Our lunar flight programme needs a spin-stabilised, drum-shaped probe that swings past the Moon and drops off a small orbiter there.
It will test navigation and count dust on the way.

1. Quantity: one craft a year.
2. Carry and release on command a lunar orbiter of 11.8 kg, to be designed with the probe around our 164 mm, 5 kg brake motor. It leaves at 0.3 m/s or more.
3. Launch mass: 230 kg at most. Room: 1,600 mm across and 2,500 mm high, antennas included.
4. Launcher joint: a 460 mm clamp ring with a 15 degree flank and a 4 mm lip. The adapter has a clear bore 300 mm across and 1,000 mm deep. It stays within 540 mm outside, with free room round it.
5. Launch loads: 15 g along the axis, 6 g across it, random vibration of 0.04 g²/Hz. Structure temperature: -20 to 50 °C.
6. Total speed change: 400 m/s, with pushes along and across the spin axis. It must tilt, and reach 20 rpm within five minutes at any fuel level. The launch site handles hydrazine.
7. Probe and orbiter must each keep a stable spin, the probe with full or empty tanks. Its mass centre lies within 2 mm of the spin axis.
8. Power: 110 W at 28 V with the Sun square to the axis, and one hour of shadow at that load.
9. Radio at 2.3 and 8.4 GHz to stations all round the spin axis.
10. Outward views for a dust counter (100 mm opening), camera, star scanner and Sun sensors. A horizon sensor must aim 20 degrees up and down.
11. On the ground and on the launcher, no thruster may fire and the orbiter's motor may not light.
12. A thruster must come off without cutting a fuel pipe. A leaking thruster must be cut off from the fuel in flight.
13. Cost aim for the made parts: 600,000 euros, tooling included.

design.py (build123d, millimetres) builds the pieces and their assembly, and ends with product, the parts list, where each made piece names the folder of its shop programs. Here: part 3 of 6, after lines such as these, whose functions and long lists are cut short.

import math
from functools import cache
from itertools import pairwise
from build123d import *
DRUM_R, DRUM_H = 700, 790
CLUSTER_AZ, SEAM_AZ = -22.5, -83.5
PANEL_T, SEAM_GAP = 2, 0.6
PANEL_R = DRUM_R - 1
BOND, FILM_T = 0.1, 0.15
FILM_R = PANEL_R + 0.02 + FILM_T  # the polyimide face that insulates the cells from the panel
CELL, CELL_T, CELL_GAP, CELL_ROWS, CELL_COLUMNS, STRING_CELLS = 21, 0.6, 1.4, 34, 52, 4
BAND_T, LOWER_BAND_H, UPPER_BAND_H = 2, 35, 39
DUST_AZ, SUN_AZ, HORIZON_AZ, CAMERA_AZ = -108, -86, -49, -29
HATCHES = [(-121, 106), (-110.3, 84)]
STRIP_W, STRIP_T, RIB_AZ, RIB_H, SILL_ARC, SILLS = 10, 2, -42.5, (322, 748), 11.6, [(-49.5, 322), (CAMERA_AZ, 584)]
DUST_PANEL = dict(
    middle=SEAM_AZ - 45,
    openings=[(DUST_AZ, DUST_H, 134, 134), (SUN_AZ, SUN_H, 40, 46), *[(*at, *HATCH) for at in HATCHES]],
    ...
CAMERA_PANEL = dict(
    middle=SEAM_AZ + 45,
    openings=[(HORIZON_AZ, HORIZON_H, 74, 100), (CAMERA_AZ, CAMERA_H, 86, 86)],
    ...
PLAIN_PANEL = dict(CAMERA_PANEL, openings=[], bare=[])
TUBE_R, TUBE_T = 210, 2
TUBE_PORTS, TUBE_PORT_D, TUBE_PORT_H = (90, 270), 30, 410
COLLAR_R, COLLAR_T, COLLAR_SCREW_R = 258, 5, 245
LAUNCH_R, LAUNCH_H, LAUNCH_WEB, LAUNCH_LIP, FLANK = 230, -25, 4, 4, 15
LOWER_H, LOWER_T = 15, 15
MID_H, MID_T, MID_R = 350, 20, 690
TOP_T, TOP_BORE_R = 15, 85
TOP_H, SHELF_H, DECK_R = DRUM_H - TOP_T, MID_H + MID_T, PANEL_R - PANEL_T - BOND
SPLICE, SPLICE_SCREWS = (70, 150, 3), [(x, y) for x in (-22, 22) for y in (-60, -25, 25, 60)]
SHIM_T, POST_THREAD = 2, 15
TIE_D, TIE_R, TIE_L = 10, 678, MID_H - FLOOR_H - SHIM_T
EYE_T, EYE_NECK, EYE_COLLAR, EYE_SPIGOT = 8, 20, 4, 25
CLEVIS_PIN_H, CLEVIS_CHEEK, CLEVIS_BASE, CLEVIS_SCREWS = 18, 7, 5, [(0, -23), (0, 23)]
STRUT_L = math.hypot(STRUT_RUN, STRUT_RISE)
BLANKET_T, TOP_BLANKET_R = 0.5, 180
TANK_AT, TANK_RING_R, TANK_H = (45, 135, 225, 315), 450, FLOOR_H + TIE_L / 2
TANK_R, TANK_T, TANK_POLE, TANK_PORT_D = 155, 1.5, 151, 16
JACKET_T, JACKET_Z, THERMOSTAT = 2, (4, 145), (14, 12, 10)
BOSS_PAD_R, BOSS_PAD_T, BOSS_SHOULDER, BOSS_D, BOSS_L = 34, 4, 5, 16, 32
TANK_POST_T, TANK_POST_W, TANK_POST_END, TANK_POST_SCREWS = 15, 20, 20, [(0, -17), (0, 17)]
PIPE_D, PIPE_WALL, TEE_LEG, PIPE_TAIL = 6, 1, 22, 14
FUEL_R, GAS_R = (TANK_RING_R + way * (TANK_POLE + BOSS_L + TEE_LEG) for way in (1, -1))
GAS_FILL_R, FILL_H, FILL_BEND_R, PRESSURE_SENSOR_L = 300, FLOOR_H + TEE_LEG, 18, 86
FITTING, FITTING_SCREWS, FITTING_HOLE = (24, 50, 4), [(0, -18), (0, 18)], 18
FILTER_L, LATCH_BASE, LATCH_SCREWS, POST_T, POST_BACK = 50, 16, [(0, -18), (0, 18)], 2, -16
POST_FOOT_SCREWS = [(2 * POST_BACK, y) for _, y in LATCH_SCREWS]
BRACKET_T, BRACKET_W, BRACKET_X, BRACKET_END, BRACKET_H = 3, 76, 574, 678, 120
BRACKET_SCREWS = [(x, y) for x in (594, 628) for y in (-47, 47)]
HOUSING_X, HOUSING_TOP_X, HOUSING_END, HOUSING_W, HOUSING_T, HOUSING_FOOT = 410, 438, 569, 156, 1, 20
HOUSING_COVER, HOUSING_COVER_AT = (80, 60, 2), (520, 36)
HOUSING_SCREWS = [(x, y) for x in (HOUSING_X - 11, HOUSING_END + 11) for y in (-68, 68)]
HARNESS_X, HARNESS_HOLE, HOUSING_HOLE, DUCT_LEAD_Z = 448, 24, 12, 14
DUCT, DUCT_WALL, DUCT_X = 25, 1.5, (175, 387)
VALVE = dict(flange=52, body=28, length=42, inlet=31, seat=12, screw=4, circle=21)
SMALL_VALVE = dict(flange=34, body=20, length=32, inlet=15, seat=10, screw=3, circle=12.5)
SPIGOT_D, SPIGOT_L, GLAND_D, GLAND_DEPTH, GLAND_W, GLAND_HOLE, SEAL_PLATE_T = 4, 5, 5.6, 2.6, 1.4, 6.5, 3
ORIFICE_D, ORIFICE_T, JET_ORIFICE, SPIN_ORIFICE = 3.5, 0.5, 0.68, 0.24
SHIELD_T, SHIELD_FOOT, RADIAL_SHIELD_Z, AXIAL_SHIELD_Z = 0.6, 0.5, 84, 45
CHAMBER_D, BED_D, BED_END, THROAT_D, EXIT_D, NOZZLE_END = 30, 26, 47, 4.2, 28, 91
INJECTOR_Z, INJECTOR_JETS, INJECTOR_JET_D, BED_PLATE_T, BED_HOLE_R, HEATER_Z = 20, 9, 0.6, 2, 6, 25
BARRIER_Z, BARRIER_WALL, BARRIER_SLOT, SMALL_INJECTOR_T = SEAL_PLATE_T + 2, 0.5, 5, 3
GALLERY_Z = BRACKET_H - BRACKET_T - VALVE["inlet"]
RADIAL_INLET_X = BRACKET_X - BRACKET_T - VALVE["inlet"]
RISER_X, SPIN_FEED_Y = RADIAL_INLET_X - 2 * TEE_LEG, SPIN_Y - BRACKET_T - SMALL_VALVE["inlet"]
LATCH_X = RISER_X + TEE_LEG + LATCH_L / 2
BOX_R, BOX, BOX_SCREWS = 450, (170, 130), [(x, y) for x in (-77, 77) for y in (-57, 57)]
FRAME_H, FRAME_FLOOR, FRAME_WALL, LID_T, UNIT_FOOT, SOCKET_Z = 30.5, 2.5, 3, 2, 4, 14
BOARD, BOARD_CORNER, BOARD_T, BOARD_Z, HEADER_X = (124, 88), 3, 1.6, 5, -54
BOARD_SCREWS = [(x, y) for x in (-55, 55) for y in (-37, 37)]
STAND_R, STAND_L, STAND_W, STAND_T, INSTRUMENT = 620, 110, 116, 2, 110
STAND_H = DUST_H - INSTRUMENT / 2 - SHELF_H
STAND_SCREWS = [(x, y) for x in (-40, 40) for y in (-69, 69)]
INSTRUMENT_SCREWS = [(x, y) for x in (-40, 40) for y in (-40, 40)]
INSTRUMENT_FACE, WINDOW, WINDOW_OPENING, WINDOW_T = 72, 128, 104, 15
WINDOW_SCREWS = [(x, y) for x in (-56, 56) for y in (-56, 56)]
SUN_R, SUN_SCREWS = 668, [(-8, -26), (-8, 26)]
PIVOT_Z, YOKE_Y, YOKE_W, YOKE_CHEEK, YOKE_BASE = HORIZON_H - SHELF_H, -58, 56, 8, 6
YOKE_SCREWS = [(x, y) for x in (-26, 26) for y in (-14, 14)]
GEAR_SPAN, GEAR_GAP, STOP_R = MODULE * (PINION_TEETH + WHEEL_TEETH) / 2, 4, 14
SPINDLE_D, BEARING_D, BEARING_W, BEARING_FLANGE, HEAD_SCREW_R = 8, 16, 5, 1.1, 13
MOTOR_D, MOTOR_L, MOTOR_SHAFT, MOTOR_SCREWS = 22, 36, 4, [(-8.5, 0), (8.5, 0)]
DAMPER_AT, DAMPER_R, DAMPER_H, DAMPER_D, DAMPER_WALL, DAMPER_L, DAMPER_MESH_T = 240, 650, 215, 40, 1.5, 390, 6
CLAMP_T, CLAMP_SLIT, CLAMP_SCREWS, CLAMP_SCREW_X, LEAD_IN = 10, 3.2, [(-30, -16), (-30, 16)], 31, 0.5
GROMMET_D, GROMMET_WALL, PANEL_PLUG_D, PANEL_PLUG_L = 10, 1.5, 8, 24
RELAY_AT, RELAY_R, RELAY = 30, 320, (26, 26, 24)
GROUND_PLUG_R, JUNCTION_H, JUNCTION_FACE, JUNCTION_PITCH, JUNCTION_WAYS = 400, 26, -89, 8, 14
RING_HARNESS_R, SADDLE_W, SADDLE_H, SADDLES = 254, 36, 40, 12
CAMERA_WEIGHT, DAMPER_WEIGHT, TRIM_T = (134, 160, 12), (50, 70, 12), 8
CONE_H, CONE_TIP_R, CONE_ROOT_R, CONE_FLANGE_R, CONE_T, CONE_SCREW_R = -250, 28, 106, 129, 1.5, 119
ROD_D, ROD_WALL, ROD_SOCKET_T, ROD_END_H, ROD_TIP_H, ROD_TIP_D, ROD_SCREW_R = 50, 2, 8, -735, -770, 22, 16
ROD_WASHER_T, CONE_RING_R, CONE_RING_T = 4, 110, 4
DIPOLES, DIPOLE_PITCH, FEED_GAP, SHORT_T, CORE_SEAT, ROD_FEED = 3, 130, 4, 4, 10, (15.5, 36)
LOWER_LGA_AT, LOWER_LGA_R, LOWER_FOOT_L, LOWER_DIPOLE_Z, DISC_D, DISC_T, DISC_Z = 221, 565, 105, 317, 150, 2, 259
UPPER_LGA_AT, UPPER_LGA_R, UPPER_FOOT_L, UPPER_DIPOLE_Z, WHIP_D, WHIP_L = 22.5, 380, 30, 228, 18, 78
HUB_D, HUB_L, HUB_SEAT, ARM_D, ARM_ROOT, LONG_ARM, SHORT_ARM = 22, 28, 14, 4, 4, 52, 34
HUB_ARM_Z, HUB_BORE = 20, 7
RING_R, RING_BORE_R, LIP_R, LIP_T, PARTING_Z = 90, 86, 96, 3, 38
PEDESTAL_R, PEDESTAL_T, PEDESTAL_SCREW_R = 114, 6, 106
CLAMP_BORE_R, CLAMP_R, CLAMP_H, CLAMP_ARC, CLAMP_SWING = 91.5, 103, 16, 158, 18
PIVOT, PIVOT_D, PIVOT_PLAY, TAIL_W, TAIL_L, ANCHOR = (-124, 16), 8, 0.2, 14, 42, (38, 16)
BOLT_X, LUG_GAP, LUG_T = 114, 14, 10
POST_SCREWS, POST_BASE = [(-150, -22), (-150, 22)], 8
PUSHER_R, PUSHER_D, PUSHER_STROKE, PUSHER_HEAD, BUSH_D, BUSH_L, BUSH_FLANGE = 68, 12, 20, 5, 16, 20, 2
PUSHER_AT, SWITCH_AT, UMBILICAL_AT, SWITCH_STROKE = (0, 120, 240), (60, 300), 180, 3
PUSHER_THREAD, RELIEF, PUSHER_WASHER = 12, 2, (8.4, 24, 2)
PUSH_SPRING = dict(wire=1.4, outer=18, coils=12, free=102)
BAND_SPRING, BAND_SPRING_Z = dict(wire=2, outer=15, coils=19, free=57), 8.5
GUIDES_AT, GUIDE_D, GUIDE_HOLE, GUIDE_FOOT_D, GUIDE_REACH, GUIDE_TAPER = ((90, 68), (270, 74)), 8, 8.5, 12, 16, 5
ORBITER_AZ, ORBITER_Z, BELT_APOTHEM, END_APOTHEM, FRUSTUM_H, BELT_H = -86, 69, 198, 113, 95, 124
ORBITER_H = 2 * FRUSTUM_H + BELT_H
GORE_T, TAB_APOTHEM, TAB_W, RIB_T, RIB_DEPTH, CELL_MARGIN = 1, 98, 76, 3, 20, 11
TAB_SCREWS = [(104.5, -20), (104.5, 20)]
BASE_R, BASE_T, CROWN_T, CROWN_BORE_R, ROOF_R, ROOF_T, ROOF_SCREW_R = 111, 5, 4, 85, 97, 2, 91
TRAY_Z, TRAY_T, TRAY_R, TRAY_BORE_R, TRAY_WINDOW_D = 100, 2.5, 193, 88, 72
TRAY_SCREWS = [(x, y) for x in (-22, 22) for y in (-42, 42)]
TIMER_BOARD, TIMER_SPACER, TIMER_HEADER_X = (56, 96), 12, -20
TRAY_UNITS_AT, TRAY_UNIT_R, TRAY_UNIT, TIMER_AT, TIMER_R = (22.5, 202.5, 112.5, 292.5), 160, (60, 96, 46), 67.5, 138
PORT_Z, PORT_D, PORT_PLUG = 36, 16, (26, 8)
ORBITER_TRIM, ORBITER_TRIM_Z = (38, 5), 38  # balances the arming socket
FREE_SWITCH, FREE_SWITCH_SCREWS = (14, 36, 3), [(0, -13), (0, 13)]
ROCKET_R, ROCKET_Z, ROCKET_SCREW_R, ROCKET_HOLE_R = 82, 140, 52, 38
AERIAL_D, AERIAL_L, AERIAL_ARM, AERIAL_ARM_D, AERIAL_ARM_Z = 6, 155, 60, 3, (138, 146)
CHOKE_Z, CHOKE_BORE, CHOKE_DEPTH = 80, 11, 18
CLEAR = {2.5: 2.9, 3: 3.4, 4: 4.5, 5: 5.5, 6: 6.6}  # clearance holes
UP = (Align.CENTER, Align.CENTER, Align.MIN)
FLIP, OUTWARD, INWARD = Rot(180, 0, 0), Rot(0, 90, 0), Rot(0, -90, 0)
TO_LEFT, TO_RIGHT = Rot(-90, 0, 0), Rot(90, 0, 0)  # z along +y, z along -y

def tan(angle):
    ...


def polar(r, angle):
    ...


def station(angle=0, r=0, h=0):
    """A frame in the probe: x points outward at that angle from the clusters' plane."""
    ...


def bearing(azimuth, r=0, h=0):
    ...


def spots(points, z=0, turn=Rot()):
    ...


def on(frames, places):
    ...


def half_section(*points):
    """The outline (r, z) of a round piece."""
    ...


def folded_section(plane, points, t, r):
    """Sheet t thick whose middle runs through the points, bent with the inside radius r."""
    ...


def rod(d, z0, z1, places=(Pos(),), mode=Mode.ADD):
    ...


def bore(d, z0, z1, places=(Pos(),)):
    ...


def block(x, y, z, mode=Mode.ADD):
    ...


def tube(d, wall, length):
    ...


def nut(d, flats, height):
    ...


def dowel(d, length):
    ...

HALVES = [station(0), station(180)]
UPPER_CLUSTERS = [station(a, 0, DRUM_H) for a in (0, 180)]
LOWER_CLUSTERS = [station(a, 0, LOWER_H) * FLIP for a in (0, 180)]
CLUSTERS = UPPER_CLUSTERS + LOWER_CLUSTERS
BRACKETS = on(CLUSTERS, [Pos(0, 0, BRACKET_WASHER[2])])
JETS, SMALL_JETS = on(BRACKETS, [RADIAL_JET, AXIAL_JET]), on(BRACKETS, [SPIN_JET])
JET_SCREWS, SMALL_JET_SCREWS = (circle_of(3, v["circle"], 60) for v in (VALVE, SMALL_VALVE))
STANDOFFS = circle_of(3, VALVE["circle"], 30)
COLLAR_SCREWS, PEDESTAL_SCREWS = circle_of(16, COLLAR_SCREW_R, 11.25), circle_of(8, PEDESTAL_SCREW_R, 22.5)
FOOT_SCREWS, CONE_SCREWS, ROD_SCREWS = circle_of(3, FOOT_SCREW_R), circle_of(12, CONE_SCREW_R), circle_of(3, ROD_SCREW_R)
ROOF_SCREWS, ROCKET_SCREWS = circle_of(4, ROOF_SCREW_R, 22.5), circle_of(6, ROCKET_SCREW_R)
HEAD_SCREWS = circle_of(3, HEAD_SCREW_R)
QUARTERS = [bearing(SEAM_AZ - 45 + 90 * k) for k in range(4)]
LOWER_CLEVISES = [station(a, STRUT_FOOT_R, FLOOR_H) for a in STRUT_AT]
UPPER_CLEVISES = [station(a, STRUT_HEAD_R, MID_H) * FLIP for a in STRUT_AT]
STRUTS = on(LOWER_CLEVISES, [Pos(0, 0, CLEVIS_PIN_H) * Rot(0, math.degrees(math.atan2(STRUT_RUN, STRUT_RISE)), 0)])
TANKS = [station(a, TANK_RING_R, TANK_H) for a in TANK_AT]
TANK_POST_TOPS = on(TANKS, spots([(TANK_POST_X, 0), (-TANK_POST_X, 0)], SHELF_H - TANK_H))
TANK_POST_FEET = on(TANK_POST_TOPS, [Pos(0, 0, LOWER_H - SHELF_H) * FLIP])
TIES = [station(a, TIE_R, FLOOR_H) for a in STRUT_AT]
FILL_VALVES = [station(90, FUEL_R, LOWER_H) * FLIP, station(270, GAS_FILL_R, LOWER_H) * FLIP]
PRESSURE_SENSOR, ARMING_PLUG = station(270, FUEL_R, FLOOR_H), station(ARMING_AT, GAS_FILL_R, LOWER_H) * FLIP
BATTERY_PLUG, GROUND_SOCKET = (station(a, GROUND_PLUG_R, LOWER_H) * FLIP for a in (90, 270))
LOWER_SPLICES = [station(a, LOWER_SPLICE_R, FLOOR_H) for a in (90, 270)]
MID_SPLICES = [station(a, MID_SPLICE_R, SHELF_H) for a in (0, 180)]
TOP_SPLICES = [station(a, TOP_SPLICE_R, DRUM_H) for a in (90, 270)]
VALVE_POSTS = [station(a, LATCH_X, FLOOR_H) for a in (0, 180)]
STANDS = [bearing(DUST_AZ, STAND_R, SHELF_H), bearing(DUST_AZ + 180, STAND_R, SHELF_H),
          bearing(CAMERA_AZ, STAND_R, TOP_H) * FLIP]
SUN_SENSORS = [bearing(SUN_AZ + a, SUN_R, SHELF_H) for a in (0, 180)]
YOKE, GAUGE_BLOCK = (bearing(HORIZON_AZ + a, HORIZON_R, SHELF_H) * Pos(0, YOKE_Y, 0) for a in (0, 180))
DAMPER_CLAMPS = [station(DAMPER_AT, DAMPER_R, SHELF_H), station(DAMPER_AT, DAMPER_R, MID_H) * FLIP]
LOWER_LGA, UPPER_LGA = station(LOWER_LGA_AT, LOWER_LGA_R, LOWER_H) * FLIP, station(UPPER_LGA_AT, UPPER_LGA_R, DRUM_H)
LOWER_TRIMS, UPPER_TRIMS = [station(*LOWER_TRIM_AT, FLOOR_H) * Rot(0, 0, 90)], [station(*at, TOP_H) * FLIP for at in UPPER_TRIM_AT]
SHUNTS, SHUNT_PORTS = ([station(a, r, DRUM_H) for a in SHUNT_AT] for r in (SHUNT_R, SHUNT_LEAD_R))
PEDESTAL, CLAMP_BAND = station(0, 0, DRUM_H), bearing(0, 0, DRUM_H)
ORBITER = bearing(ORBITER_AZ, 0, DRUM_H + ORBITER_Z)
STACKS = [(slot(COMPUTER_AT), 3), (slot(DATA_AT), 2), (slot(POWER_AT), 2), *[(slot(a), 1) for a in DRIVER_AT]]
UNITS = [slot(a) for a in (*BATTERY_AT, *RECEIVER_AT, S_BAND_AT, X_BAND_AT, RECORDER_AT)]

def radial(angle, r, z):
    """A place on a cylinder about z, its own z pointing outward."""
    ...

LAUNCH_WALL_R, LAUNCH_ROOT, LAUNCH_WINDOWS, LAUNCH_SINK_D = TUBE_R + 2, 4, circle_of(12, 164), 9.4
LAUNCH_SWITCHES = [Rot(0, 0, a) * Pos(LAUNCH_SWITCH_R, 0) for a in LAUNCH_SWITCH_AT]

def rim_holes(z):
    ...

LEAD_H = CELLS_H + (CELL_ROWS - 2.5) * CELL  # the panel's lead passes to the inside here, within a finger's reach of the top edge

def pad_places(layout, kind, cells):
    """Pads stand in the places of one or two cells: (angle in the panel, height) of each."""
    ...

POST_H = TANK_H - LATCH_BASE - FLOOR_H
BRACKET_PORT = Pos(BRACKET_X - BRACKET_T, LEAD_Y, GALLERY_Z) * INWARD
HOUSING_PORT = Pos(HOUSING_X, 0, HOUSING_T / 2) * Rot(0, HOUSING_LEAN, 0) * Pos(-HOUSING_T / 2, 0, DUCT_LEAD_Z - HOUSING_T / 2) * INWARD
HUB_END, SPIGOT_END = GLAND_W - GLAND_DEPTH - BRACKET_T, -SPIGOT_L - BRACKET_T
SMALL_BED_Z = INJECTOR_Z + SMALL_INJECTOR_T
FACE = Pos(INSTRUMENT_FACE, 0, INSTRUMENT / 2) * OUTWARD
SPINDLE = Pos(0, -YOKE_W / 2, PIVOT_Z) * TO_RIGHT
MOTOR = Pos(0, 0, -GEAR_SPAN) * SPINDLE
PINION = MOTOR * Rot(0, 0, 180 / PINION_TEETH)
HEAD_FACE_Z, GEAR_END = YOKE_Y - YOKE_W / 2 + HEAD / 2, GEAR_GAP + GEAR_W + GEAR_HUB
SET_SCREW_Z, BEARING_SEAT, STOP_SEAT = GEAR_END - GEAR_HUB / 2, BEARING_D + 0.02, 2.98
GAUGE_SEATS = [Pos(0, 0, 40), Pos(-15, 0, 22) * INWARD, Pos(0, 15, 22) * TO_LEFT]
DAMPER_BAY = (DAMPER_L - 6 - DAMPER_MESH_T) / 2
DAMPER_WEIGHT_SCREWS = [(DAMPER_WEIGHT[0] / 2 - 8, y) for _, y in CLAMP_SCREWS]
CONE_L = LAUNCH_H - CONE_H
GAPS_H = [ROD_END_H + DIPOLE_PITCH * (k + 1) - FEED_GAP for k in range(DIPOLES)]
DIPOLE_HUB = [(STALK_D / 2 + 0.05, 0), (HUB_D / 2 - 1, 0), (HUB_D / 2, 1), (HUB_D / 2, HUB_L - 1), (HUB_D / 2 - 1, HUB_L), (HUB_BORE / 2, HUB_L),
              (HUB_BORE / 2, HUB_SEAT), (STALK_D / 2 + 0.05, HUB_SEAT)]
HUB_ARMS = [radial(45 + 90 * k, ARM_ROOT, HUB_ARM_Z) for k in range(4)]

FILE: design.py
@cache
def make_dipole_hub():
    with BuildPart() as hub:
        revolve(half_section(*DIPOLE_HUB), Axis.Z)
        bore(ARM_D + 0.1, -2, HUB_D, HUB_ARMS)
    return hub.part


@cache
def make_long_arm():
    return dowel(ARM_D, LONG_ARM)


@cache
def make_short_arm():
    return dowel(ARM_D, SHORT_ARM)


@cache
def make_whip():
    with BuildPart() as whip:
        revolve(half_section((0, -5), (3.45, -5), (3.45, 0), (WHIP_D / 2, 0), (WHIP_D / 2, WHIP_L - 2), (WHIP_D / 2 - 2, WHIP_L), (0, WHIP_L)), Axis.Z)
    return whip.part


# ---------------------------------------------------------------- release gear

def lip(r):
    """Thickness of a clamp lip at the radius r."""
    return LIP_T + (LIP_R - r) * tan(FLANK)


PEDESTAL_OUTLINE = [(40, -3), (TOP_BORE_R - 1, -3), (TOP_BORE_R - 0.3, -2.3), (TOP_BORE_R - 0.3, 0), (PEDESTAL_R, 0), (PEDESTAL_R, PEDESTAL_T),
                    (RING_R, PEDESTAL_T), (RING_R, PARTING_Z - lip(RING_R)), (LIP_R, PARTING_Z - LIP_T), (LIP_R, PARTING_Z),
                    (RING_BORE_R + 0.5, PARTING_Z), (RING_BORE_R, PARTING_Z - 0.5), (RING_BORE_R, PEDESTAL_T), (40, PEDESTAL_T)]
PUSHERS, SWITCHES = ([polar(PUSHER_R, a) for a in angles] for angles in (PUSHER_AT, SWITCH_AT))
UMBILICAL, GUIDES = polar(PUSHER_R, UMBILICAL_AT), [polar(r, angle) for angle, r in GUIDES_AT]
PUSH_Z, PEDESTAL_PORT_Z = ORBITER_Z + GORE_T, 17
PEDESTAL_PORT = radial(UMBILICAL_AT, RING_R, PEDESTAL_PORT_Z)


@cache
def make_pedestal():
    with BuildPart() as pedestal:
        revolve(half_section(*PEDESTAL_OUTLINE), Axis.Z)
        bore(CLEAR[5], 0, PEDESTAL_T, spots(PEDESTAL_SCREWS))
        bore(BUSH_D, -3, PEDESTAL_T, spots(PUSHERS))
        bore(10, -3, PEDESTAL_T, spots([UMBILICAL, *SWITCHES]))
        bore(GUIDE_D, -3, PEDESTAL_T, spots(GUIDES))
        bore(GROMMET_D, -8, 2, [PEDESTAL_PORT])
    return pedestal.part


GUIDE_TIP = PUSH_Z + GUIDE_REACH
GUIDE_PIN = [(0, -3), (GUIDE_D / 2 - 0.4, -3), (GUIDE_D / 2 + 0.02, -2), (GUIDE_D / 2 + 0.02, PEDESTAL_T), (GUIDE_FOOT_D / 2, PEDESTAL_T),
             (GUIDE_FOOT_D / 2, PARTING_Z + 6), (GUIDE_D / 2, PARTING_Z + 14), (GUIDE_D / 2, GUIDE_TIP - GUIDE_TAPER), (1.5, GUIDE_TIP), (0, GUIDE_TIP)]


@cache
def make_guide_pin():
    with BuildPart() as pin:
        revolve(half_section(*GUIDE_PIN), Axis.Z)
    return pin.part


TAIL = Pos(*PIVOT) * Rot(0, 0, 180 - CLAMP_SWING)
ANCHOR_AT = (TAIL * Pos(ANCHOR[0], -ANCHOR[1])).position


@cache
def make_clamp_half():
    """One jaw of the V band, at y > 0; turned over, it is the other. The band nut draws the two to 1 kN, four times
    what launch asks, and PTFE on the 15 degree flanks lets them go."""
    elbow, groove = polar(CLAMP_R + 2, CLAMP_ARC - 10), LIP_R + 1
    with BuildPart() as jaw:
        with BuildSketch() as outline:
            Circle(CLAMP_R)
            Polygon((0, LUG_GAP / 2), (150, LUG_GAP / 2), (150, 150), (-150, 150), polar(160, CLAMP_ARC), polar(50, CLAMP_ARC),
                    align=None, mode=Mode.INTERSECT)
            with Locations((CLAMP_R - 8, LUG_GAP / 2)):
                Rectangle(BOLT_X + 17 - CLAMP_R, LUG_T, align=Align.MIN)
            SlotCenterPoint([(a + b) / 2 for a, b in zip(elbow, PIVOT)], PIVOT, TAIL_W)
            with Locations(TAIL * Pos(TAIL_L / 2, 0)):
                SlotCenterToCenter(TAIL_L, TAIL_W)
            with Locations(TAIL * Pos(ANCHOR[0], -ANCHOR[1] / 2)):
                SlotCenterToCenter(ANCHOR[1], TAIL_W - 2, rotation=90)
            Circle(CLAMP_BORE_R, mode=Mode.SUBTRACT)
            offset(amount=3.5)
            offset(amount=-3.5)
        extrude(amount=CLAMP_H / 2, both=True)
        revolve(half_section((RING_R, -lip(RING_R)), (groove, -lip(groove)), (groove, lip(groove)), (RING_R, lip(RING_R))), Axis.Z, mode=Mode.SUBTRACT)
        bore(PIVOT_D + PIVOT_PLAY, -CLAMP_H, CLAMP_H, spots([PIVOT]))
        bore(6, -CLAMP_H, CLAMP_H, [Pos(ANCHOR_AT)])
        bore(CLEAR[6], 0, LUG_GAP + LUG_T, [Pos(BOLT_X, 0, 0) * TO_LEFT])
    return jaw.part


PIVOTS, CLAMP_Z = [(PIVOT[0], side * PIVOT[1]) for side in (1, -1)], PARTING_Z - CLAMP_H / 2


@cache
def make_band_post():
    """Its foot is pushed against the pedestal's flange, which sets the pivots to the lips; their play lets the jaws centre."""
    catcher = PIVOT[1] - TAIL_W / 2
    with BuildPart() as post:
        with BuildSketch():
            with Locations((PIVOT[0] - 10, 0)):
                RectangleRounded(72, 60, 5)
            Circle(PEDESTAL_R + 0.02, mode=Mode.SUBTRACT)
        extrude(amount=POST_BASE)
        with BuildSketch():
            with Locations((PIVOT[0], 0)):
                SlotCenterToCenter(2 * PIVOT[1], 16, rotation=90)
        extrude(amount=CLAMP_Z - PIVOT_PLAY)
        block((PIVOT[0] - TAIL_L, PIVOT[0] - 22), (-catcher, catcher), (POST_BASE, CLAMP_Z + CLAMP_H))
        bore(CLEAR[5], 0, POST_BASE, spots(POST_SCREWS))
        bore(PIVOT_D, 0, CLAMP_Z, spots(PIVOTS))
    return post.part


CLIP_Z = CLAMP_H + PIVOT_PLAY
BAND_PIVOT = [(0, -16), (PIVOT_D / 2 - 0.5, -16), (PIVOT_D / 2 + 0.02, -14.5), (PIVOT_D / 2 + 0.02, CLIP_Z), (3, CLIP_Z), (3, CLIP_Z + 0.75),
              (PIVOT_D / 2, CLIP_Z + 0.75), (PIVOT_D / 2, CLIP_Z + 2), (PIVOT_D / 2 - 0.4, CLIP_Z + 2.4), (0, CLIP_Z + 2.4)]


@cache
def make_band_pivot():
    with BuildPart() as pin:  # the groove takes a DIN 6799 clip of size 6
        revolve(half_section(*BAND_PIVOT), Axis.Z)
    return pin.part


@cache
def make_spring_anchor():
    with BuildPart() as anchor:
        rod(6, -12, 2 * BAND_SPRING_Z)
        rod(9, 0, 1)
        rod(9, 2 * BAND_SPRING_Z - 1, 2 * BAND_SPRING_Z + 1)
    return anchor.part


BAND_SPRING_L = 2 * ANCHOR_AT.Y - 6
PUSH_SPRING_L = PUSH_Z - PUSHER_HEAD - PEDESTAL_T - BUSH_FLANGE


@cache
def make_band_spring():
    return tube(BAND_SPRING["outer"], BAND_SPRING["wire"], BAND_SPRING_L)


@cache
def make_push_spring():
    return tube(PUSH_SPRING["outer"], PUSH_SPRING["wire"], PUSH_SPRING_L)


LUG_Y = LUG_GAP / 2 + LUG_T


@cache
def make_bolt_cartridge():
    """The half of the pyrotechnic bolt that holds the charge; the bolt parts at z = 0."""
    with BuildPart() as half:
        revolve(half_section((0, 0), (2, 0), (3, 1), (3, LUG_Y), (7, LUG_Y), (7, LUG_Y + 24), (4, LUG_Y + 26), (4, LUG_Y + 32), (0, LUG_Y + 32)), Axis.Z)
    return half.part


@cache
def make_bolt_stud():
    with BuildPart() as half:
        revolve(half_section((0, 0), (2, 0), (3, -1), (3, -LUG_Y - 8), (0, -LUG_Y - 8)), Axis.Z)
    return half.part


PUSHER_FOOT = PEDESTAL_T - BUSH_L - PUSHER_STROKE
PUSHER_END = PUSHER_FOOT - PUSHER_THREAD
PUSHER = [(0, PUSHER_END), (3.1, PUSHER_END), (4, PUSHER_END + 0.9), (4, PUSHER_FOOT - RELIEF), (3.1, PUSHER_FOOT - RELIEF),
          (3.1, PUSHER_FOOT), (PUSHER_D / 2 - 0.5, PUSHER_FOOT),
          (PUSHER_D / 2 - 0.03, PUSHER_FOOT + 0.5), (PUSHER_D / 2 - 0.03, PUSH_Z - PUSHER_HEAD), (10, PUSH_Z - PUSHER_HEAD),
          (10, PUSH_Z - 1), (9, PUSH_Z), (0, PUSH_Z)]
PUSHER_BUSH = [(PUSHER_D / 2, -BUSH_L), (BUSH_D / 2 - 0.4, -BUSH_L), (BUSH_D / 2 - 0.03, 0.4 - BUSH_L), (BUSH_D / 2 - 0.03, 0), (10, 0),
               (10, BUSH_FLANGE), (PUSHER_D / 2 + 0.4, BUSH_FLANGE), (PUSHER_D / 2, BUSH_FLANGE - 0.4)]


@cache
def make_pusher():
    with BuildPart() as pusher:
        revolve(half_section(*PUSHER), Axis.Z)
    return pusher.part


@cache
def make_pusher_bush():
    with BuildPart() as bush:
        revolve(half_section(*PUSHER_BUSH), Axis.Z)
    return bush.part


PUSH_GAP = PUSH_Z - PEDESTAL_T


@cache
def make_separation_switch():
    with BuildPart() as switch:
        rod(10, -8, 0)
        rod(16, 0, PUSH_GAP - 8)
        bore(6.1, PUSH_GAP - 24, PUSH_GAP - 11)
        bore(4.1, PUSH_GAP - 11, PUSH_GAP)
    return switch.part


@cache
def make_switch_plunger():
    with BuildPart() as plunger:
        rod(6, PUSH_GAP - 23, PUSH_GAP - 11 - SWITCH_STROKE)
        rod(4, PUSH_GAP - 23, PUSH_GAP)
    return plunger.part


@cache
def make_umbilical_plug():
    """Two spring pins butt on the socket's centre and ring: it needs no clocking, and nothing holds the orbiter back."""
    with BuildPart() as plug:
        rod(10, -8, 0)
        rod(18, 0, PUSH_GAP - 16)
        rod(2, 0, PUSH_GAP - 14, spots([(0, 0), (5, 0)]))
    return plug.part


@cache
def make_umbilical_socket():
    with BuildPart() as socket:
        rod(10, 0, BASE_T + 4)
        rod(18, -14, 0)
    return socket.part


# ---------------------------------------------------------------- orbiter

BASE_TOP, RING_Z = GORE_T + BASE_T, PARTING_Z - ORBITER_Z
ORBITER_BASE = [(ROCKET_HOLE_R, GORE_T), (RING_BORE_R - 3, GORE_T), (RING_BORE_R - 3, RING_Z - 2), (RING_BORE_R - 1, RING_Z - 2),
                (RING_BORE_R - 0.15, RING_Z - 1), (RING_BORE_R - 0.15, RING_Z), (LIP_R, RING_Z), (LIP_R, RING_Z + LIP_T),
                (RING_R, RING_Z + lip(RING_R)), (RING_R, GORE_T), (BASE_R, GORE_T), (BASE_R, BASE_TOP), (ROCKET_HOLE_R, BASE_TOP)]
CORNERS, SIDES = [Rot(0, 0, 45 * k) for k in range(8)], [Rot(0, 0, 22.5 + 45 * k) for k in range(8)]
SOCKET_AT = Rot(0, 0, CLUSTER_AZ - ORBITER_AZ) * Pos(*UMBILICAL)
GUIDE_SEATS = [Rot(0, 0, CLUSTER_AZ - ORBITER_AZ + angle) * Pos(r, 0, BASE_TOP) for angle, r in GUIDES_AT]
TRAY_UNITS = [*[Rot(0, 0, a) * Pos(TRAY_UNIT_R, 0) for a in TRAY_UNITS_AT], Rot(0, 0, TIMER_AT) * Pos(TIMER_R, 0)]
ORBITER_LINE = [(END_APOTHEM, 0), (BELT_APOTHEM, FRUSTUM_H), (BELT_APOTHEM, FRUSTUM_H + BELT_H), (END_APOTHEM, ORBITER_H)]
SLANT = math.degrees(math.atan2(BELT_APOTHEM - END_APOTHEM, FRUSTUM_H))
SLANT_L = math.hypot(BELT_APOTHEM - END_APOTHEM, FRUSTUM_H)
CORNER = 1 / math.cos(math.radians(22.5))  # radius of the octagon's corners over its apothem
CROWN_Z = ORBITER_H - GORE_T - CROWN_T
CELL_SEAT = Plane((BOND, 0, 0), (0, 1, 0), (1, 0, 0)).location
BELT = Pos(BELT_APOTHEM, 0, ORBITER_H / 2) * CELL_SEAT
SHOULDER = Pos((BELT_APOTHEM + END_APOTHEM) / 2, 0, ORBITER_H - FRUSTUM_H / 2) * Rot(0, -SLANT, 0) * CELL_SEAT


def on_skirt(z):
    """A place on the outside of a gore's lower face."""
    return Pos(END_APOTHEM + z * tan(SLANT), 0, z) * Rot(0, SLANT, 0) * OUTWARD


@cache
def make_orbiter_base():
    with BuildPart() as base:
        revolve(half_section(*ORBITER_BASE), Axis.Z)
        bore(3, 0, BASE_TOP, on(SIDES, spots(TAB_SCREWS)))
        bore(CLEAR[4], 0, BASE_TOP, spots(ROCKET_SCREWS))
        bore(10, 0, BASE_TOP, [SOCKET_AT])
        bore(GUIDE_HOLE, -BASE_T, 0, GUIDE_SEATS)
        bore(3, -BASE_T, 0, on(GUIDE_SEATS, spots(FREE_SWITCH_SCREWS)))
    return base.part


@cache
def make_orbiter_rib():
    outside = [(a * CORNER, z) for a, z in ORBITER_LINE]
    inner, seat = BELT_APOTHEM * CORNER - RIB_DEPTH - 12, BASE_R + 0.2
    with BuildPart() as rib:
        with BuildSketch():
            Polygon((seat, 0), *outside, (seat, ORBITER_H), (seat, CROWN_Z), (seat - RIB_DEPTH, CROWN_Z), (seat - RIB_DEPTH / 2, CROWN_Z - 10),
                    (inner + 12, FRUSTUM_H + BELT_H - 8), (inner + 12, TRAY_Z), (inner - RIB_DEPTH, TRAY_Z), (inner - RIB_DEPTH, TRAY_Z - 22),
                    (seat - RIB_DEPTH / 2, BASE_TOP + 10), (seat - RIB_DEPTH, BASE_TOP + 4), (seat - RIB_DEPTH, BASE_TOP), (seat, BASE_TOP), align=None)
        extrude(amount=RIB_T)
    return rib.part

@cache
def make_orbiter_tray():
    with BuildPart() as tray:
        with BuildSketch():
            Circle(TRAY_R)
            Circle(TRAY_BORE_R, mode=Mode.SUBTRACT)
            with Locations(on([Rot(0, 0, a) for a in (TIMER_AT - 90, TIMER_AT, TIMER_AT + 90)], [Pos(TIMER_R, 0)])):
                Circle(TRAY_WINDOW_D / 2, mode=Mode.SUBTRACT)
        extrude(amount=TRAY_T)
        bore(CLEAR[3], 0, TRAY_T, on(TRAY_UNITS, spots(TRAY_SCREWS)))
    return tray.part


@cache
def make_orbiter_crown():
    with BuildPart() as crown:
        with BuildSketch():
            RegularPolygon(BASE_R, 8, major_radius=False)
            Circle(CROWN_BORE_R, mode=Mode.SUBTRACT)
            with Locations(on(CORNERS, [Pos(BASE_R + 10, 0)])):
                Rectangle(20, RIB_T + 0.3, mode=Mode.SUBTRACT)
        extrude(amount=CROWN_T)
        bore(3, 0, CROWN_T, on(SIDES, spots(TAB_SCREWS)) + spots(ROOF_SCREWS))
    return crown.part


@cache
def make_orbiter_roof():
    with BuildPart() as roof:
        rod(2 * ROOF_R, 0, ROOF_T)
        bore(CLEAR[3], 0, ROOF_T, spots(ROOF_SCREWS))
        bore(12.2, 0, ROOF_T)
    return roof.part


def face_width(apothem):
    return 2 * ((apothem - GORE_T) * tan(22.5) - (RIB_T / 2 + 0.4) * CORNER)


@cache
def make_orbiter_gore():
    t, lean = GORE_T / 2, GORE_T / 2 * tan(SLANT / 2)
    end = END_APOTHEM - GORE_T / 2 * tan(45 - SLANT / 2)
    line = [(TAB_APOTHEM, t), (end, t), (BELT_APOTHEM - t, FRUSTUM_H + lean)]
    narrow = face_width(END_APOTHEM - 2) / 2
    edge = [(narrow, -1), (narrow, 1.5), (face_width(BELT_APOTHEM) / 2, FRUSTUM_H + 1)]
    edge += [(y, ORBITER_H - z) for y, z in reversed(edge)]
    with BuildPart() as gore:
        extrude(folded_section(Plane.XZ, line + [(x, ORBITER_H - z) for x, z in reversed(line)], GORE_T, 1.5), BELT_APOTHEM, both=True)
        with BuildSketch(Plane.YZ):
            Polygon(*edge, *[(-y, z) for y, z in reversed(edge)], align=None)
        extrude(amount=2 * BELT_APOTHEM, mode=Mode.INTERSECT)
        with BuildSketch() as taper:
            Polygon((TAB_APOTHEM, TAB_W / 2), (END_APOTHEM - 2, narrow), (TAB_APOTHEM, narrow), align=None)
            mirror(about=Plane.XZ)
        extrude(taper.sketch, ORBITER_H, dir=(0, 0, 1), mode=Mode.SUBTRACT)
        bore(CLEAR[3], 0, GORE_T, spots(TAB_SCREWS) + spots(TAB_SCREWS, ORBITER_H - GORE_T))
        bore(5, -3, 1, [BELT, SHOULDER])  # the cells' leads are potted here
    return gore.part


@cache
def make_port_gore():
    with BuildPart() as gore:
        add(make_orbiter_gore())
        bore(PORT_D + 0.3, -3, 1, [on_skirt(PORT_Z)])
    return gore.part


@cache
def make_orbiter_arming_socket():
    with BuildPart() as socket:
        rod(PORT_PLUG[0] - 2, 0, 2)
        rod(PORT_D, -8, 0)
        rod(14, -20, -8)
        bore(12, -7, 2)
    return socket.part


@cache
def make_orbiter_flight_plug():
    with BuildPart() as plug:
        rod(PORT_PLUG[0], 2, 2 + PORT_PLUG[1])
        rod(12, -6, 2)
    return plug.part


@cache
def make_orbiter_trim():
    return dowel(*ORBITER_TRIM)


PIN_TOP = GUIDE_REACH - BASE_T  # of a guide pin, over the orbiter's base


@cache
def make_free_switch():
    """Stands over a guide pin, whose tip holds its contact open until the orbiter has left its seat."""
    with BuildPart() as switch:
        Box(*FREE_SWITCH, align=UP)
        rod(FREE_SWITCH[0], 0, PIN_TOP + 22)
        bore(CLEAR[3], 0, FREE_SWITCH[2], spots(FREE_SWITCH_SCREWS))
        bore(GUIDE_D + 1, 0, PIN_TOP + 2)
        bore(4.1, 0, PIN_TOP + 6)
        bore(6.1, PIN_TOP + 6, PIN_TOP + 14)
    return switch.part


@cache
def make_free_plunger():
    with BuildPart() as plunger:
        rod(4, PIN_TOP, PIN_TOP + 13)
        rod(6, PIN_TOP + 6 + SWITCH_STROKE, PIN_TOP + 13)
    return plunger.part


def orbiter_cells(low, high, height, pads=()):
    """Cells for one face, a trapezoid that is low wide at its foot and high wide at its head."""
    low, high, height = (size - 2 * CELL_MARGIN for size in (low, high, height))
    with BuildPart() as cells:
        with BuildSketch():
            Polygon((-low / 2, -height / 2), (low / 2, -height / 2), (high / 2, height / 2), (-high / 2, height / 2), align=None)
            if pads:
                with Locations(*pads):
                    Rectangle(13, 13, mode=Mode.SUBTRACT)
        extrude(amount=CELL_T)
        with BuildSketch(Plane.XY.offset(CELL_T)):
            with GridLocations(0, height / 5, 1, 4):
                Rectangle(low, 0.6)
            with GridLocations(CELL, 0, 6, 1):
                Rectangle(0.6, height)
        extrude(amount=-CELL_T / 3, mode=Mode.SUBTRACT)
    return cells.part


@cache
def make_belt_cells():
    return orbiter_cells(face_width(BELT_APOTHEM), face_width(BELT_APOTHEM), BELT_H, [(-21, 22), (21, -22)])


@cache
def make_shoulder_cells():
    return orbiter_cells(face_width(BELT_APOTHEM - 4), face_width(END_APOTHEM + 4), SLANT_L)


@cache
def make_retro_motor():
    with BuildPart() as motor:
        with Locations((0, 0, ROCKET_Z)):
            Sphere(ROCKET_R)
        revolve(half_section((0, BASE_TOP), (59, BASE_TOP), (59, BASE_TOP + 8), (44, BASE_TOP + 8), (40, ROCKET_Z - 60), (0, ROCKET_Z - 60)), Axis.Z)
        revolve(half_section((0, BASE_TOP), (26, BASE_TOP), (35, -24), (0, -24)), Axis.Z)
        revolve(half_section((0, -24), (33, -24), (9, 50), (0, 50)), Axis.Z, mode=Mode.SUBTRACT)
        rod(30, ROCKET_Z, ROCKET_Z + ROCKET_R + 14)
        bore(4, BASE_TOP, BASE_TOP + 8, spots(ROCKET_SCREWS))
    return motor.part


def tray_unit(coax=()):
    height = TRAY_UNIT[2]
    with BuildPart() as unit:
        with BuildSketch():
            RectangleRounded(*TRAY_UNIT[:2], 5)
        extrude(amount=height)
        rod(9, height, height + 8)
        for y in coax:
            rod(6.4, height, height + 8, [Pos(0, y)])
        bore(3, 0, 8, spots(TRAY_SCREWS))
    return unit.part


TRAY_COAX_Y = 28


@cache
def make_orbiter_radio():
    return tray_unit((TRAY_COAX_Y, -TRAY_COAX_Y))


@cache
def make_orbiter_receiver():
    return tray_unit((TRAY_COAX_Y,))


@cache
def make_orbiter_battery():
    return tray_unit()


@cache
def make_board_spacer():
    return nut(3, 5.5, TIMER_SPACER)


@cache
def make_aerial_base():
    with BuildPart() as base:
        revolve(half_section((AERIAL_D / 2 + 0.05, -ROOF_T - 6), (6, -ROOF_T - 6), (6, 0), (14, 0), (14, 3), (6, 16), (AERIAL_D / 2 + 0.05, 16)), Axis.Z)
    return base.part


AERIAL_ARMS = [radial(45 + 90 * k, -AERIAL_ARM / 2, z) for k, z in enumerate(AERIAL_ARM_Z)]


@cache
def make_aerial_mast():
    with BuildPart() as mast:
        rod(AERIAL_D, -ROOF_T - 8, AERIAL_L)
        bore(AERIAL_ARM_D + 0.1, 0, AERIAL_ARM, AERIAL_ARMS)
    return mast.part


@cache
def make_aerial_arm():
    return dowel(AERIAL_ARM_D, AERIAL_ARM)


@cache
def make_aerial_choke():
    with BuildPart() as choke:
        revolve(half_section((AERIAL_D / 2 + 0.05, CHOKE_DEPTH), (AERIAL_D / 2 + 0.05, CHOKE_DEPTH + 4), (7, CHOKE_DEPTH + 4), (7, 0),
                             (CHOKE_BORE / 2, 0), (CHOKE_BORE / 2, CHOKE_DEPTH)), Axis.Z)
    return choke.part


# ---------------------------------------------------------------- places of all copies

def pads(kind, cells):
    return [quarter * radial(turn, FILM_R + 0.02, h) for quarter, layout in zip(QUARTERS, LAYOUTS)
            for turn, h in pad_places(layout, kind, cells)]


def ring_start(angle, r):
    return station(angle, r, TANK_H) * Rot(0, 0, 90) * Pos(TEE_LEG, 0, 0)


LAYOUTS = [DUST_PANEL, CAMERA_PANEL, DUST_PANEL, PLAIN_PANEL]
COLLARS = [station(0, 0, h - COLLAR_T) for h in (LOWER_H, MID_H, TOP_H)]
SPLICES, CLEVISES = LOWER_SPLICES + MID_SPLICES + TOP_SPLICES, LOWER_CLEVISES + UPPER_CLEVISES
BRANCH_IN, BRANCH_OUT = (Plane((0, 0, 0), (0, 1, 0), (way, 0, 0)).location for way in (-1, 1))
HOUSING_SIDES = [Pos(0, y, 0) * TO_RIGHT for y in (HOUSING_W / 2 + HOUSING_T, -HOUSING_W / 2)]
CHEEKS = [Pos(0, y, 0) * TO_RIGHT for y in (BRACKET_W / 2, BRACKET_T - BRACKET_W / 2)]
LAUNCH_SEATS = on([station(0, 0, LAUNCH_H + LAUNCH_WEB)], LAUNCH_SWITCHES)
RING_THERMOSTAT = Pos(FUEL_R, TEE_LEG + THERMOSTAT[2] / 2 + 2, TANK_H) * Plane((0, 0, 0), (0, 0, 1), (0, 1, 0)).location
LINE_THERMOSTATS = on(HALVES, [*[Pos(RISER_X, 0, h) * Rot(0, 0, 180) for h in (SHELF_H + 16, MID_H - 14)], RING_THERMOSTAT])
LATCH_HEATER = Pos(LATCH_X, 13, TANK_H + 2) * TO_LEFT
RELAY_SEAT = station(RELAY_AT, RELAY_R, SHELF_H)
FRAMES = [at * Pos(0, 0, FRAME_H * k) for at, count in STACKS for k in range(count)]
LIDS = [at * Pos(0, 0, FRAME_H * count) for at, count in STACKS]
JUNCTION = LIDS[2] * Pos(0, 0, LID_T)
INSTRUMENTS = on(STANDS, [Pos(0, 0, STAND_H)])
BEARINGS = on([YOKE * SPINDLE], [Pos(), Pos(0, 0, -YOKE_W) * FLIP])
DAMPER = station(DAMPER_AT, DAMPER_R, DAMPER_H)
DAMPER_RINGS = [station(DAMPER_AT, DAMPER_R, h) for h in (SHELF_H, MID_H - CLAMP_T)]
CAMERA_COUNTER = bearing(CAMERA_AZ + 180, STAND_R, TOP_H) * FLIP
DAMPER_COUNTER = station(DAMPER_AT + 180, DAMPER_R + CLAMP_SCREWS[0][0] - DAMPER_WEIGHT_SCREWS[0][0], SHELF_H)
TRIMS = LOWER_TRIMS + UPPER_TRIMS
CONE = station(0, 0, CONE_H)
HUBS = [LOWER_LGA * Pos(0, 0, LOWER_DIPOLE_Z - HUB_ARM_Z), UPPER_LGA * Pos(0, 0, UPPER_DIPOLE_Z - HUB_ARM_Z)]
BOLT = CLAMP_BAND * Pos(BOLT_X, 0, PARTING_Z) * TO_LEFT
BAND_SPRING_AT = CLAMP_BAND * Pos(ANCHOR_AT.X, 0, CLAMP_Z + CLAMP_H + BAND_SPRING_Z) * TO_LEFT
GORES, ROOF = on([ORBITER], SIDES), ORBITER * Pos(0, 0, CROWN_Z + CROWN_T + ROOF_T)
PORT, FREE_SWITCHES = GORES[0] * on_skirt(PORT_Z), on([ORBITER], GUIDE_SEATS)
TRAY_SEATS = on([ORBITER * Pos(0, 0, TRAY_Z + TRAY_T)], TRAY_UNITS)

AT = {
    # Structure
    "Launcher ring": [station(0, 0, LAUNCH_H)],
    "Thrust tube": [station()],
    "Collar": COLLARS,
    "Lower deck": on(HALVES, [Pos(0, 0, LOWER_H)]),
    "Equipment deck": [station(a, 0, MID_H) for a in (90, 270)],
    "Top deck": on(HALVES, [Pos(0, 0, TOP_H)]),
    "Collar screw, thread lock": on(COLLARS, spots(COLLAR_SCREWS, 0, FLIP)),
    "Splice": SPLICES,
    "Splice screw, thread lock": on(SPLICES, spots(SPLICE_SCREWS, SPLICE[2])),
    "Clevis": CLEVISES,
    "Clevis screw": on(CLEVISES, spots(CLEVIS_SCREWS, CLEVIS_BASE)),
    "Strut": on(STRUTS, [Pos(0, 0, EYE_NECK + EYE_COLLAR + BOND)]),
    "Strut eye": on(STRUTS, [Pos(), Pos(0, 0, STRUT_L) * FLIP]),
    "Strut bolt, thread lock": on(CLEVISES, [Pos(0, EYE_T / 2 + 0.1 + CLEVIS_CHEEK, CLEVIS_PIN_H) * TO_LEFT]),
    "Deck tie": TIES,
    "Tie shim": on(TIES, [Pos(0, 0, TIE_L)]),
    "Upper tie screw": on(TIES, [Pos(0, 0, TIE_L + SHIM_T + MID_T)]),
    "Lower tie screw": on(TIES, [Pos(0, 0, -LOWER_T) * FLIP]),
    "Heat blanket": on(HALVES, [Pos(0, 0, LOWER_H - BLANKET_T)]),
    "Top blanket": [station(a, 0, DRUM_H) for a in (90, 270)],
    # Solar array
    "Dust panel": QUARTERS[::2],
    "Camera panel": QUARTERS[1:2],
    "Plain panel": QUARTERS[3:],
    "Dust panel film": QUARTERS[::2],
    "Camera panel film": QUARTERS[1:2],
    "Plain panel film": QUARTERS[3:],
    "Dust panel cells": QUARTERS[::2],
    "Camera panel cells": QUARTERS[1:2],
    "Plain panel cells": QUARTERS[3:],
    "Bypass diode": pads("diodes", 1),
    "Terminal pad": pads("terminals", 2),
    "Panel plug": on(QUARTERS, [radial(0, PANEL_R - PANEL_T - 0.05, LEAD_H) * FLIP]),
    "Hatch cover": on(QUARTERS[::2], [Rot(0, 0, azimuth - DUST_PANEL["middle"]) * Pos(0, 0, h) for azimuth, h in HATCHES]),
    "Panel rib": [bearing(RIB_AZ, FILM_R + 0.02, sum(RIB_H) / 2) * OUTWARD],
    "Window sill": [bearing(azimuth, 0, h) for azimuth, h in SILLS],
    "Seam pad": [bearing(SEAM_AZ + 90 * k, 0, MID_H) for k in range(4)],
    "Lower band": QUARTERS,
    "Upper band": QUARTERS,
    "Rim screw": on(QUARTERS, on(rim_holes(LOWER_H + LOWER_T / 2) + rim_holes(TOP_H + TOP_T / 2), [Pos(0, 0, BAND_T)])),
    # Tanks and pipes
    "Tank half": on(TANKS, [OUTWARD, INWARD]),
    "Tank boss": on(on(TANKS, [OUTWARD, INWARD]), [Pos(0, 0, TANK_POLE)]),
    "Tank diaphragm": on(TANKS, [INWARD]),
    "Diaphragm ring": on(TANKS, [INWARD]),
    "Tank jacket": on(TANKS, [OUTWARD, INWARD]),
    "Hydrazine": on(TANKS, [INWARD]),
    "Tank post": on(TANKS, [Rot(0, 0, a) * Plane((TANK_POLE + BOSS_SHOULDER, 0, 0), (0, 1, 0), (1, 0, 0)).location for a in (0, 180)]),
    "Post shim": on(TANK_POST_TOPS, [Pos(0, 0, -MID_T - SHIM_T)]),
    "Upper tank screw": on(TANK_POST_TOPS, spots(TANK_POST_SCREWS)),
    "Lower tank screw": on(TANK_POST_FEET, spots(TANK_POST_SCREWS)),
    "Tank tee": [station(a, r, TANK_H) * turn for a in TANK_AT for r, turn in ((FUEL_R, BRANCH_IN), (GAS_R, BRANCH_OUT))],
    "Feed tee": on(HALVES, [Pos(FUEL_R, 0, TANK_H) * BRANCH_IN, Pos(RISER_X, 0, TANK_H) * OUTWARD]),
    "Service tee": [*[station(a, FUEL_R, TANK_H) * Rot(0, 0, 90) * FLIP for a in (90, 270)], station(270, GAS_R, TANK_H) * BRANCH_OUT],
    "Fuel pipe": [ring_start(45 * k, FUEL_R) for k in range(8)],
    "Gas pipe": [ring_start(a, GAS_R) for a in (45, 135, 315)],
    "Short gas pipe": [ring_start(a, GAS_R) for a in (225, 270)],
    "Gas fill pipe": [station(270, GAS_R + TEE_LEG, TANK_H) * TO_LEFT],
    "Fuel fill pipe": [station(90, FUEL_R, FILL_H)],
    "Sensor pipe": [PRESSURE_SENSOR * Pos(0, 0, PRESSURE_SENSOR_L)],
    "Fill valve": FILL_VALVES,
    "Pressure sensor": [PRESSURE_SENSOR],
    "Fitting screw": on([*FILL_VALVES, PRESSURE_SENSOR, ARMING_PLUG, BATTERY_PLUG, GROUND_SOCKET], spots(FITTING_SCREWS, FITTING[2])),
    "Filter": on(HALVES, [Pos(FUEL_R - TEE_LEG, 0, TANK_H) * INWARD]),
    "Latch valve": on(HALVES, [Pos(LATCH_X, 0, TANK_H)]),
    "Valve post": VALVE_POSTS,
    "Latch screw, thread lock": on(VALVE_POSTS, spots(LATCH_SCREWS, POST_H - POST_T, FLIP)),
    "Post screw, thread lock": on(VALVE_POSTS, spots(POST_FOOT_SCREWS, POST_T)),
    "Upper riser": on(HALVES, [Pos(RISER_X, 0, TANK_H + TEE_LEG)]),
    "Lower riser": on(HALVES, [Pos(RISER_X, 0, TANK_H - TEE_LEG) * FLIP]),
    "Pipe bush": on(HALVES, [Pos(RISER_X, 0, SHELF_H)]),
    "Line thermostat": LINE_THERMOSTATS,
    # Thruster clusters
    "Cluster bracket": BRACKETS,
    "Bracket cheek": on(BRACKETS, CHEEKS),
    "Bracket washer": on(CLUSTERS, spots(BRACKET_SCREWS)),
    "Bracket screw, thread lock": on(BRACKETS, spots(BRACKET_SCREWS, BRACKET_T)),
    "Jet valve": on(JETS, [Pos(0, 0, -BRACKET_T)]),
    "Jet poppet": on(JETS, [Pos(0, 0, -BRACKET_T)]),
    "Spin valve": on(SMALL_JETS, [Pos(0, 0, -BRACKET_T)]),
    "Spin poppet": on(SMALL_JETS, [Pos(0, 0, -BRACKET_T)]),
    "Valve heater": on(JETS, [Pos(0, 0, -BRACKET_T - VALVE["length"]) * FLIP]),
    "Small valve heater": on(SMALL_JETS, [Pos(0, 0, -BRACKET_T - SMALL_VALVE["length"]) * FLIP]) + on(HALVES, [LATCH_HEATER]),
    "Feed seal": on(JETS + SMALL_JETS, [Pos(0, 0, HUB_END - GLAND_W / 2)]),
    "Feed tube": JETS + SMALL_JETS,
    "Jet seal plate": JETS,
    "Spin seal plate": SMALL_JETS,
    "Jet orifice": on(JETS, [Pos(0, 0, SPIGOT_END - ORIFICE_T)]),
    "Spin orifice": on(SMALL_JETS, [Pos(0, 0, SPIGOT_END - ORIFICE_T)]),
    "Chamber": JETS,
    "Injector": JETS,
    "Bed plate": on(JETS, [Pos(0, 0, BED_END - BED_PLATE_T)]),
    "Catalyst": JETS,
    "Bed heater": on(JETS, [Pos(0, 0, HEATER_Z)]),
    "Standoff": on(JETS, spots(STANDOFFS, SHIELD_FOOT)),
    "Radial shield": JETS[::2],
    "Axial shield": JETS[1::2],
    "Jet screw": on(JETS, spots(JET_SCREWS, SEAL_PLATE_T)),
    "Heat barrier": SMALL_JETS,
    "Small injector": SMALL_JETS,
    "Small chamber": SMALL_JETS,
    "Small catalyst": on(SMALL_JETS, [Pos(0, 0, SMALL_BED_Z + 1)]),
    "Small heater": on(SMALL_JETS, [Pos(0, 0, HEATER_Z + 2)]),
    "Spin jet screw": on(SMALL_JETS, spots(SMALL_JET_SCREWS, BARRIER_Z)),
    "Cluster tee": on(BRACKETS, spots([(RADIAL_INLET_X, 0), (RISER_X, 0)], GALLERY_Z, FLIP)),
    "Axial pipe": on(BRACKETS, [Pos(RADIAL_INLET_X + TEE_LEG, 0, GALLERY_Z) * OUTWARD]),
    "Spin pipe": on(BRACKETS, [Pos(RISER_X - TEE_LEG, 0, GALLERY_Z) * Rot(0, 180, 0)]),
    "Upper housing": UPPER_CLUSTERS,
    "Upper housing side": on(UPPER_CLUSTERS, HOUSING_SIDES),
    "Housing cover": on(UPPER_CLUSTERS, [Pos(HOUSING_COVER_AT[0], HOUSING_W / 2 + HOUSING_T, HOUSING_COVER_AT[1]) * TO_LEFT]),
    "Lower housing": LOWER_CLUSTERS,
    "Lower housing side": on(LOWER_CLUSTERS, HOUSING_SIDES),
    "Housing screw, thread lock": on(CLUSTERS, spots(HOUSING_SCREWS, HOUSING_T)),
    "Cable duct": on(UPPER_CLUSTERS, [Pos(DUCT_X[0], 0, DUCT / 2) * OUTWARD]),
    # Electronics
    "Board frame": FRAMES,
    "Connector": on(FRAMES, [Pos(-BOX[0] / 2, 0, SOCKET_Z) * INWARD]),
    "Connector nut": on(FRAMES, [Pos(FRAME_WALL - BOX[0] / 2, 0, SOCKET_Z) * OUTWARD]),
    "Processor board": on(FRAMES[:5], [Pos(0, 0, BOARD_Z)]),
    "Power board": on(FRAMES[5:6], [Pos(0, 0, BOARD_Z)]),
    "Outlet board": on(FRAMES[6:7], [Pos(0, 0, BOARD_Z)]),
    "Driver board": on(FRAMES[7:], [Pos(0, 0, BOARD_Z)]),
    "Board screw": on(FRAMES, spots(BOARD_SCREWS, BOARD_Z + BOARD_T)),
    "Frame lid": LIDS,
    "Junction box": [JUNCTION],
    "Long stack screw": on(LIDS[:1], spots(BOX_SCREWS, LID_T)) + on([JUNCTION], spots(BOX_SCREWS, JUNCTION_H)),
    "Middle stack screw": on(LIDS[1:2], spots(BOX_SCREWS, LID_T)),
    "Short stack screw": on(LIDS[3:], spots(BOX_SCREWS, LID_T)),
    "Battery": UNITS[:2],
    "Receiver": UNITS[2:4],
    "S-band transmitter": UNITS[4:5],
    "X-band transmitter": UNITS[5:6],
    "Data recorder": UNITS[6:],
    "Unit screw": on(UNITS, spots(BOX_SCREWS, UNIT_FOOT)),
    "Shunt resistor": SHUNTS,
    "Harness saddle": [station(360 * (k + 0.25) / SADDLES, RING_HARNESS_R, SHELF_H) for k in range(SADDLES)],
    "Deck grommet": on([LOWER_LGA, UPPER_LGA, *SHUNT_PORTS], [Pos(0, 0, -TOP_T) * FLIP]),
    "Pedestal grommet": [PEDESTAL * PEDESTAL_PORT],
    "Tube grommet": [station(a, TUBE_R, TUBE_PORT_H) * OUTWARD for a in TUBE_PORTS],
    "Harness grommet": on(CLUSTERS, [Pos(HARNESS_X, 0)]),
    "Shelf grommet": on(HALVES, [Pos(HARNESS_X, 0, SHELF_H)]),
    "Bracket grommet": on(BRACKETS, [BRACKET_PORT]),
    "Housing grommet": on(UPPER_CLUSTERS, [HOUSING_PORT]),
    "Arming plug": [ARMING_PLUG],
    "Battery plug": [BATTERY_PLUG],
    "Ground socket": [GROUND_SOCKET],
    "Arming relay": [RELAY_SEAT],
    "Launcher switch": LAUNCH_SEATS,
    "Launcher switch screw": on(LAUNCH_SEATS, spots(FITTING_SCREWS, LAUNCH_SINK_D / 2 - 1.12 * 4 - LAUNCH_WEB, FLIP)),
    # Sensors
    "Instrument stand": STANDS,
    "Stand screw, thread lock": on(STANDS, spots(STAND_SCREWS, STAND_T)),
    "Dust counter": INSTRUMENTS[:1],
    "Star scanner": INSTRUMENTS[1:2],
    "Navigation camera": INSTRUMENTS[2:],
    "Instrument screw, thread lock": on(INSTRUMENTS, spots(INSTRUMENT_SCREWS, -STAND_T, FLIP)),
    "Window frame": on(INSTRUMENTS[:2], [FACE]),
    "Window screw": on(on(INSTRUMENTS[:2], [FACE]), spots(WINDOW_SCREWS, WINDOW_T)),
    "Sun sensor": SUN_SENSORS,
    "Sun sensor screw": on(SUN_SENSORS, spots(SUN_SCREWS, UNIT_FOOT)),
    "Sensor yoke": [YOKE],
    "Yoke screw": on([YOKE, GAUGE_BLOCK], spots(YOKE_SCREWS, YOKE_BASE)),
    "Bearing outer ring": BEARINGS,
    "Bearing inner ring": BEARINGS,
    "Sensor spindle": [YOKE * SPINDLE],
    "Horizon sensor": [YOKE * SPINDLE * Pos(0, 0, HEAD_FACE_Z)],
    "Head screw": on([YOKE * SPINDLE], spots(HEAD_SCREWS, HEAD_FACE_Z + 4)),
    "Sensor wheel": [YOKE * SPINDLE],
    "Sensor pinion": [YOKE * PINION],
    "Gear set screw, thread lock": [YOKE * shaft * Pos(d / 2 + 4.5, 0, SET_SCREW_Z) * OUTWARD for shaft, d in ((SPINDLE, SPINDLE_D), (PINION, MOTOR_SHAFT))],
    "Stop pin": [YOKE * SPINDLE * Pos(0, -STOP_R, 1 - YOKE_CHEEK)],
    "Stepper motor": [YOKE * MOTOR],
    "Stepper shaft": [YOKE * PINION],
    "Motor screw": on([YOKE * MOTOR], spots(MOTOR_SCREWS)),
    "Accelerometer block": [GAUGE_BLOCK],
    "Accelerometer": on([GAUGE_BLOCK], GAUGE_SEATS),
    # Nutation damper and balance weights
    "Damper tube": [DAMPER],
    "Damper cap": on([DAMPER], [FLIP, Pos(0, 0, DAMPER_L)]),
    "Damper plug": on([DAMPER], [Pos(0, 0, -2) * FLIP, Pos(0, 0, DAMPER_L + 2)]),
    "Damper mesh": [DAMPER * Pos(0, 0, 3 + DAMPER_BAY)],
    "Damper liquid": [DAMPER * Pos(0, 0, 3)],
    "Damper clamp": DAMPER_RINGS,
    "Damper foot screw": on(DAMPER_CLAMPS, spots(CLAMP_SCREWS, CLAMP_T)),
    "Damper clamp screw": on(DAMPER_RINGS, [Pos(CLAMP_SCREW_X, 10, CLAMP_T / 2) * TO_LEFT]),
    "Camera counterweight": [CAMERA_COUNTER],
    "Damper counterweight": [DAMPER_COUNTER],
    "Trim weight": TRIMS,

    "Weight screw": on([CAMERA_COUNTER], spots(STAND_SCREWS, CAMERA_WEIGHT[2])) + on([DAMPER_COUNTER], spots(DAMPER_WEIGHT_SCREWS, DAMPER_WEIGHT[2])) + on(TRIMS, spots(FOOT_SCREWS, TRIM_T)),
    # Antennas
    "Antenna cone": [CONE],
    "Cone ring": [CONE * Pos(0, 0, CONE_L - CONE_T - CONE_RING_T)],
    "Cone screw, thread lock": on([CONE], spots(CONE_SCREWS, CONE_L - CONE_T - CONE_RING_T, FLIP)),
    "Rod socket": [CONE],
    "Rod washer": [CONE * Pos(0, 0, CONE_T)],
    "Socket screw, thread lock": on([CONE], spots(ROD_SCREWS, CONE_T + ROD_WASHER_T)),
    "Rod mast": [station(0, 0, h + FEED_GAP - DIPOLE_PITCH) for h in GAPS_H],
    "Mast head": [station(0, 0, GAPS_H[-1] + FEED_GAP)],
    "Mast core": [station(0, 0, ROD_END_H)],
    "Mast short": [station(0, 0, ROD_END_H)],
    "Gap spacer": [station(0, 0, h) for h in GAPS_H],
    "Rod feed": [CONE],
    "Dipole sleeve": [station(0, 0, h) * at for h in GAPS_H for at in (FLIP, Pos(0, 0, FEED_GAP))],
    "Radome": [station(0, 0, ROD_END_H)],
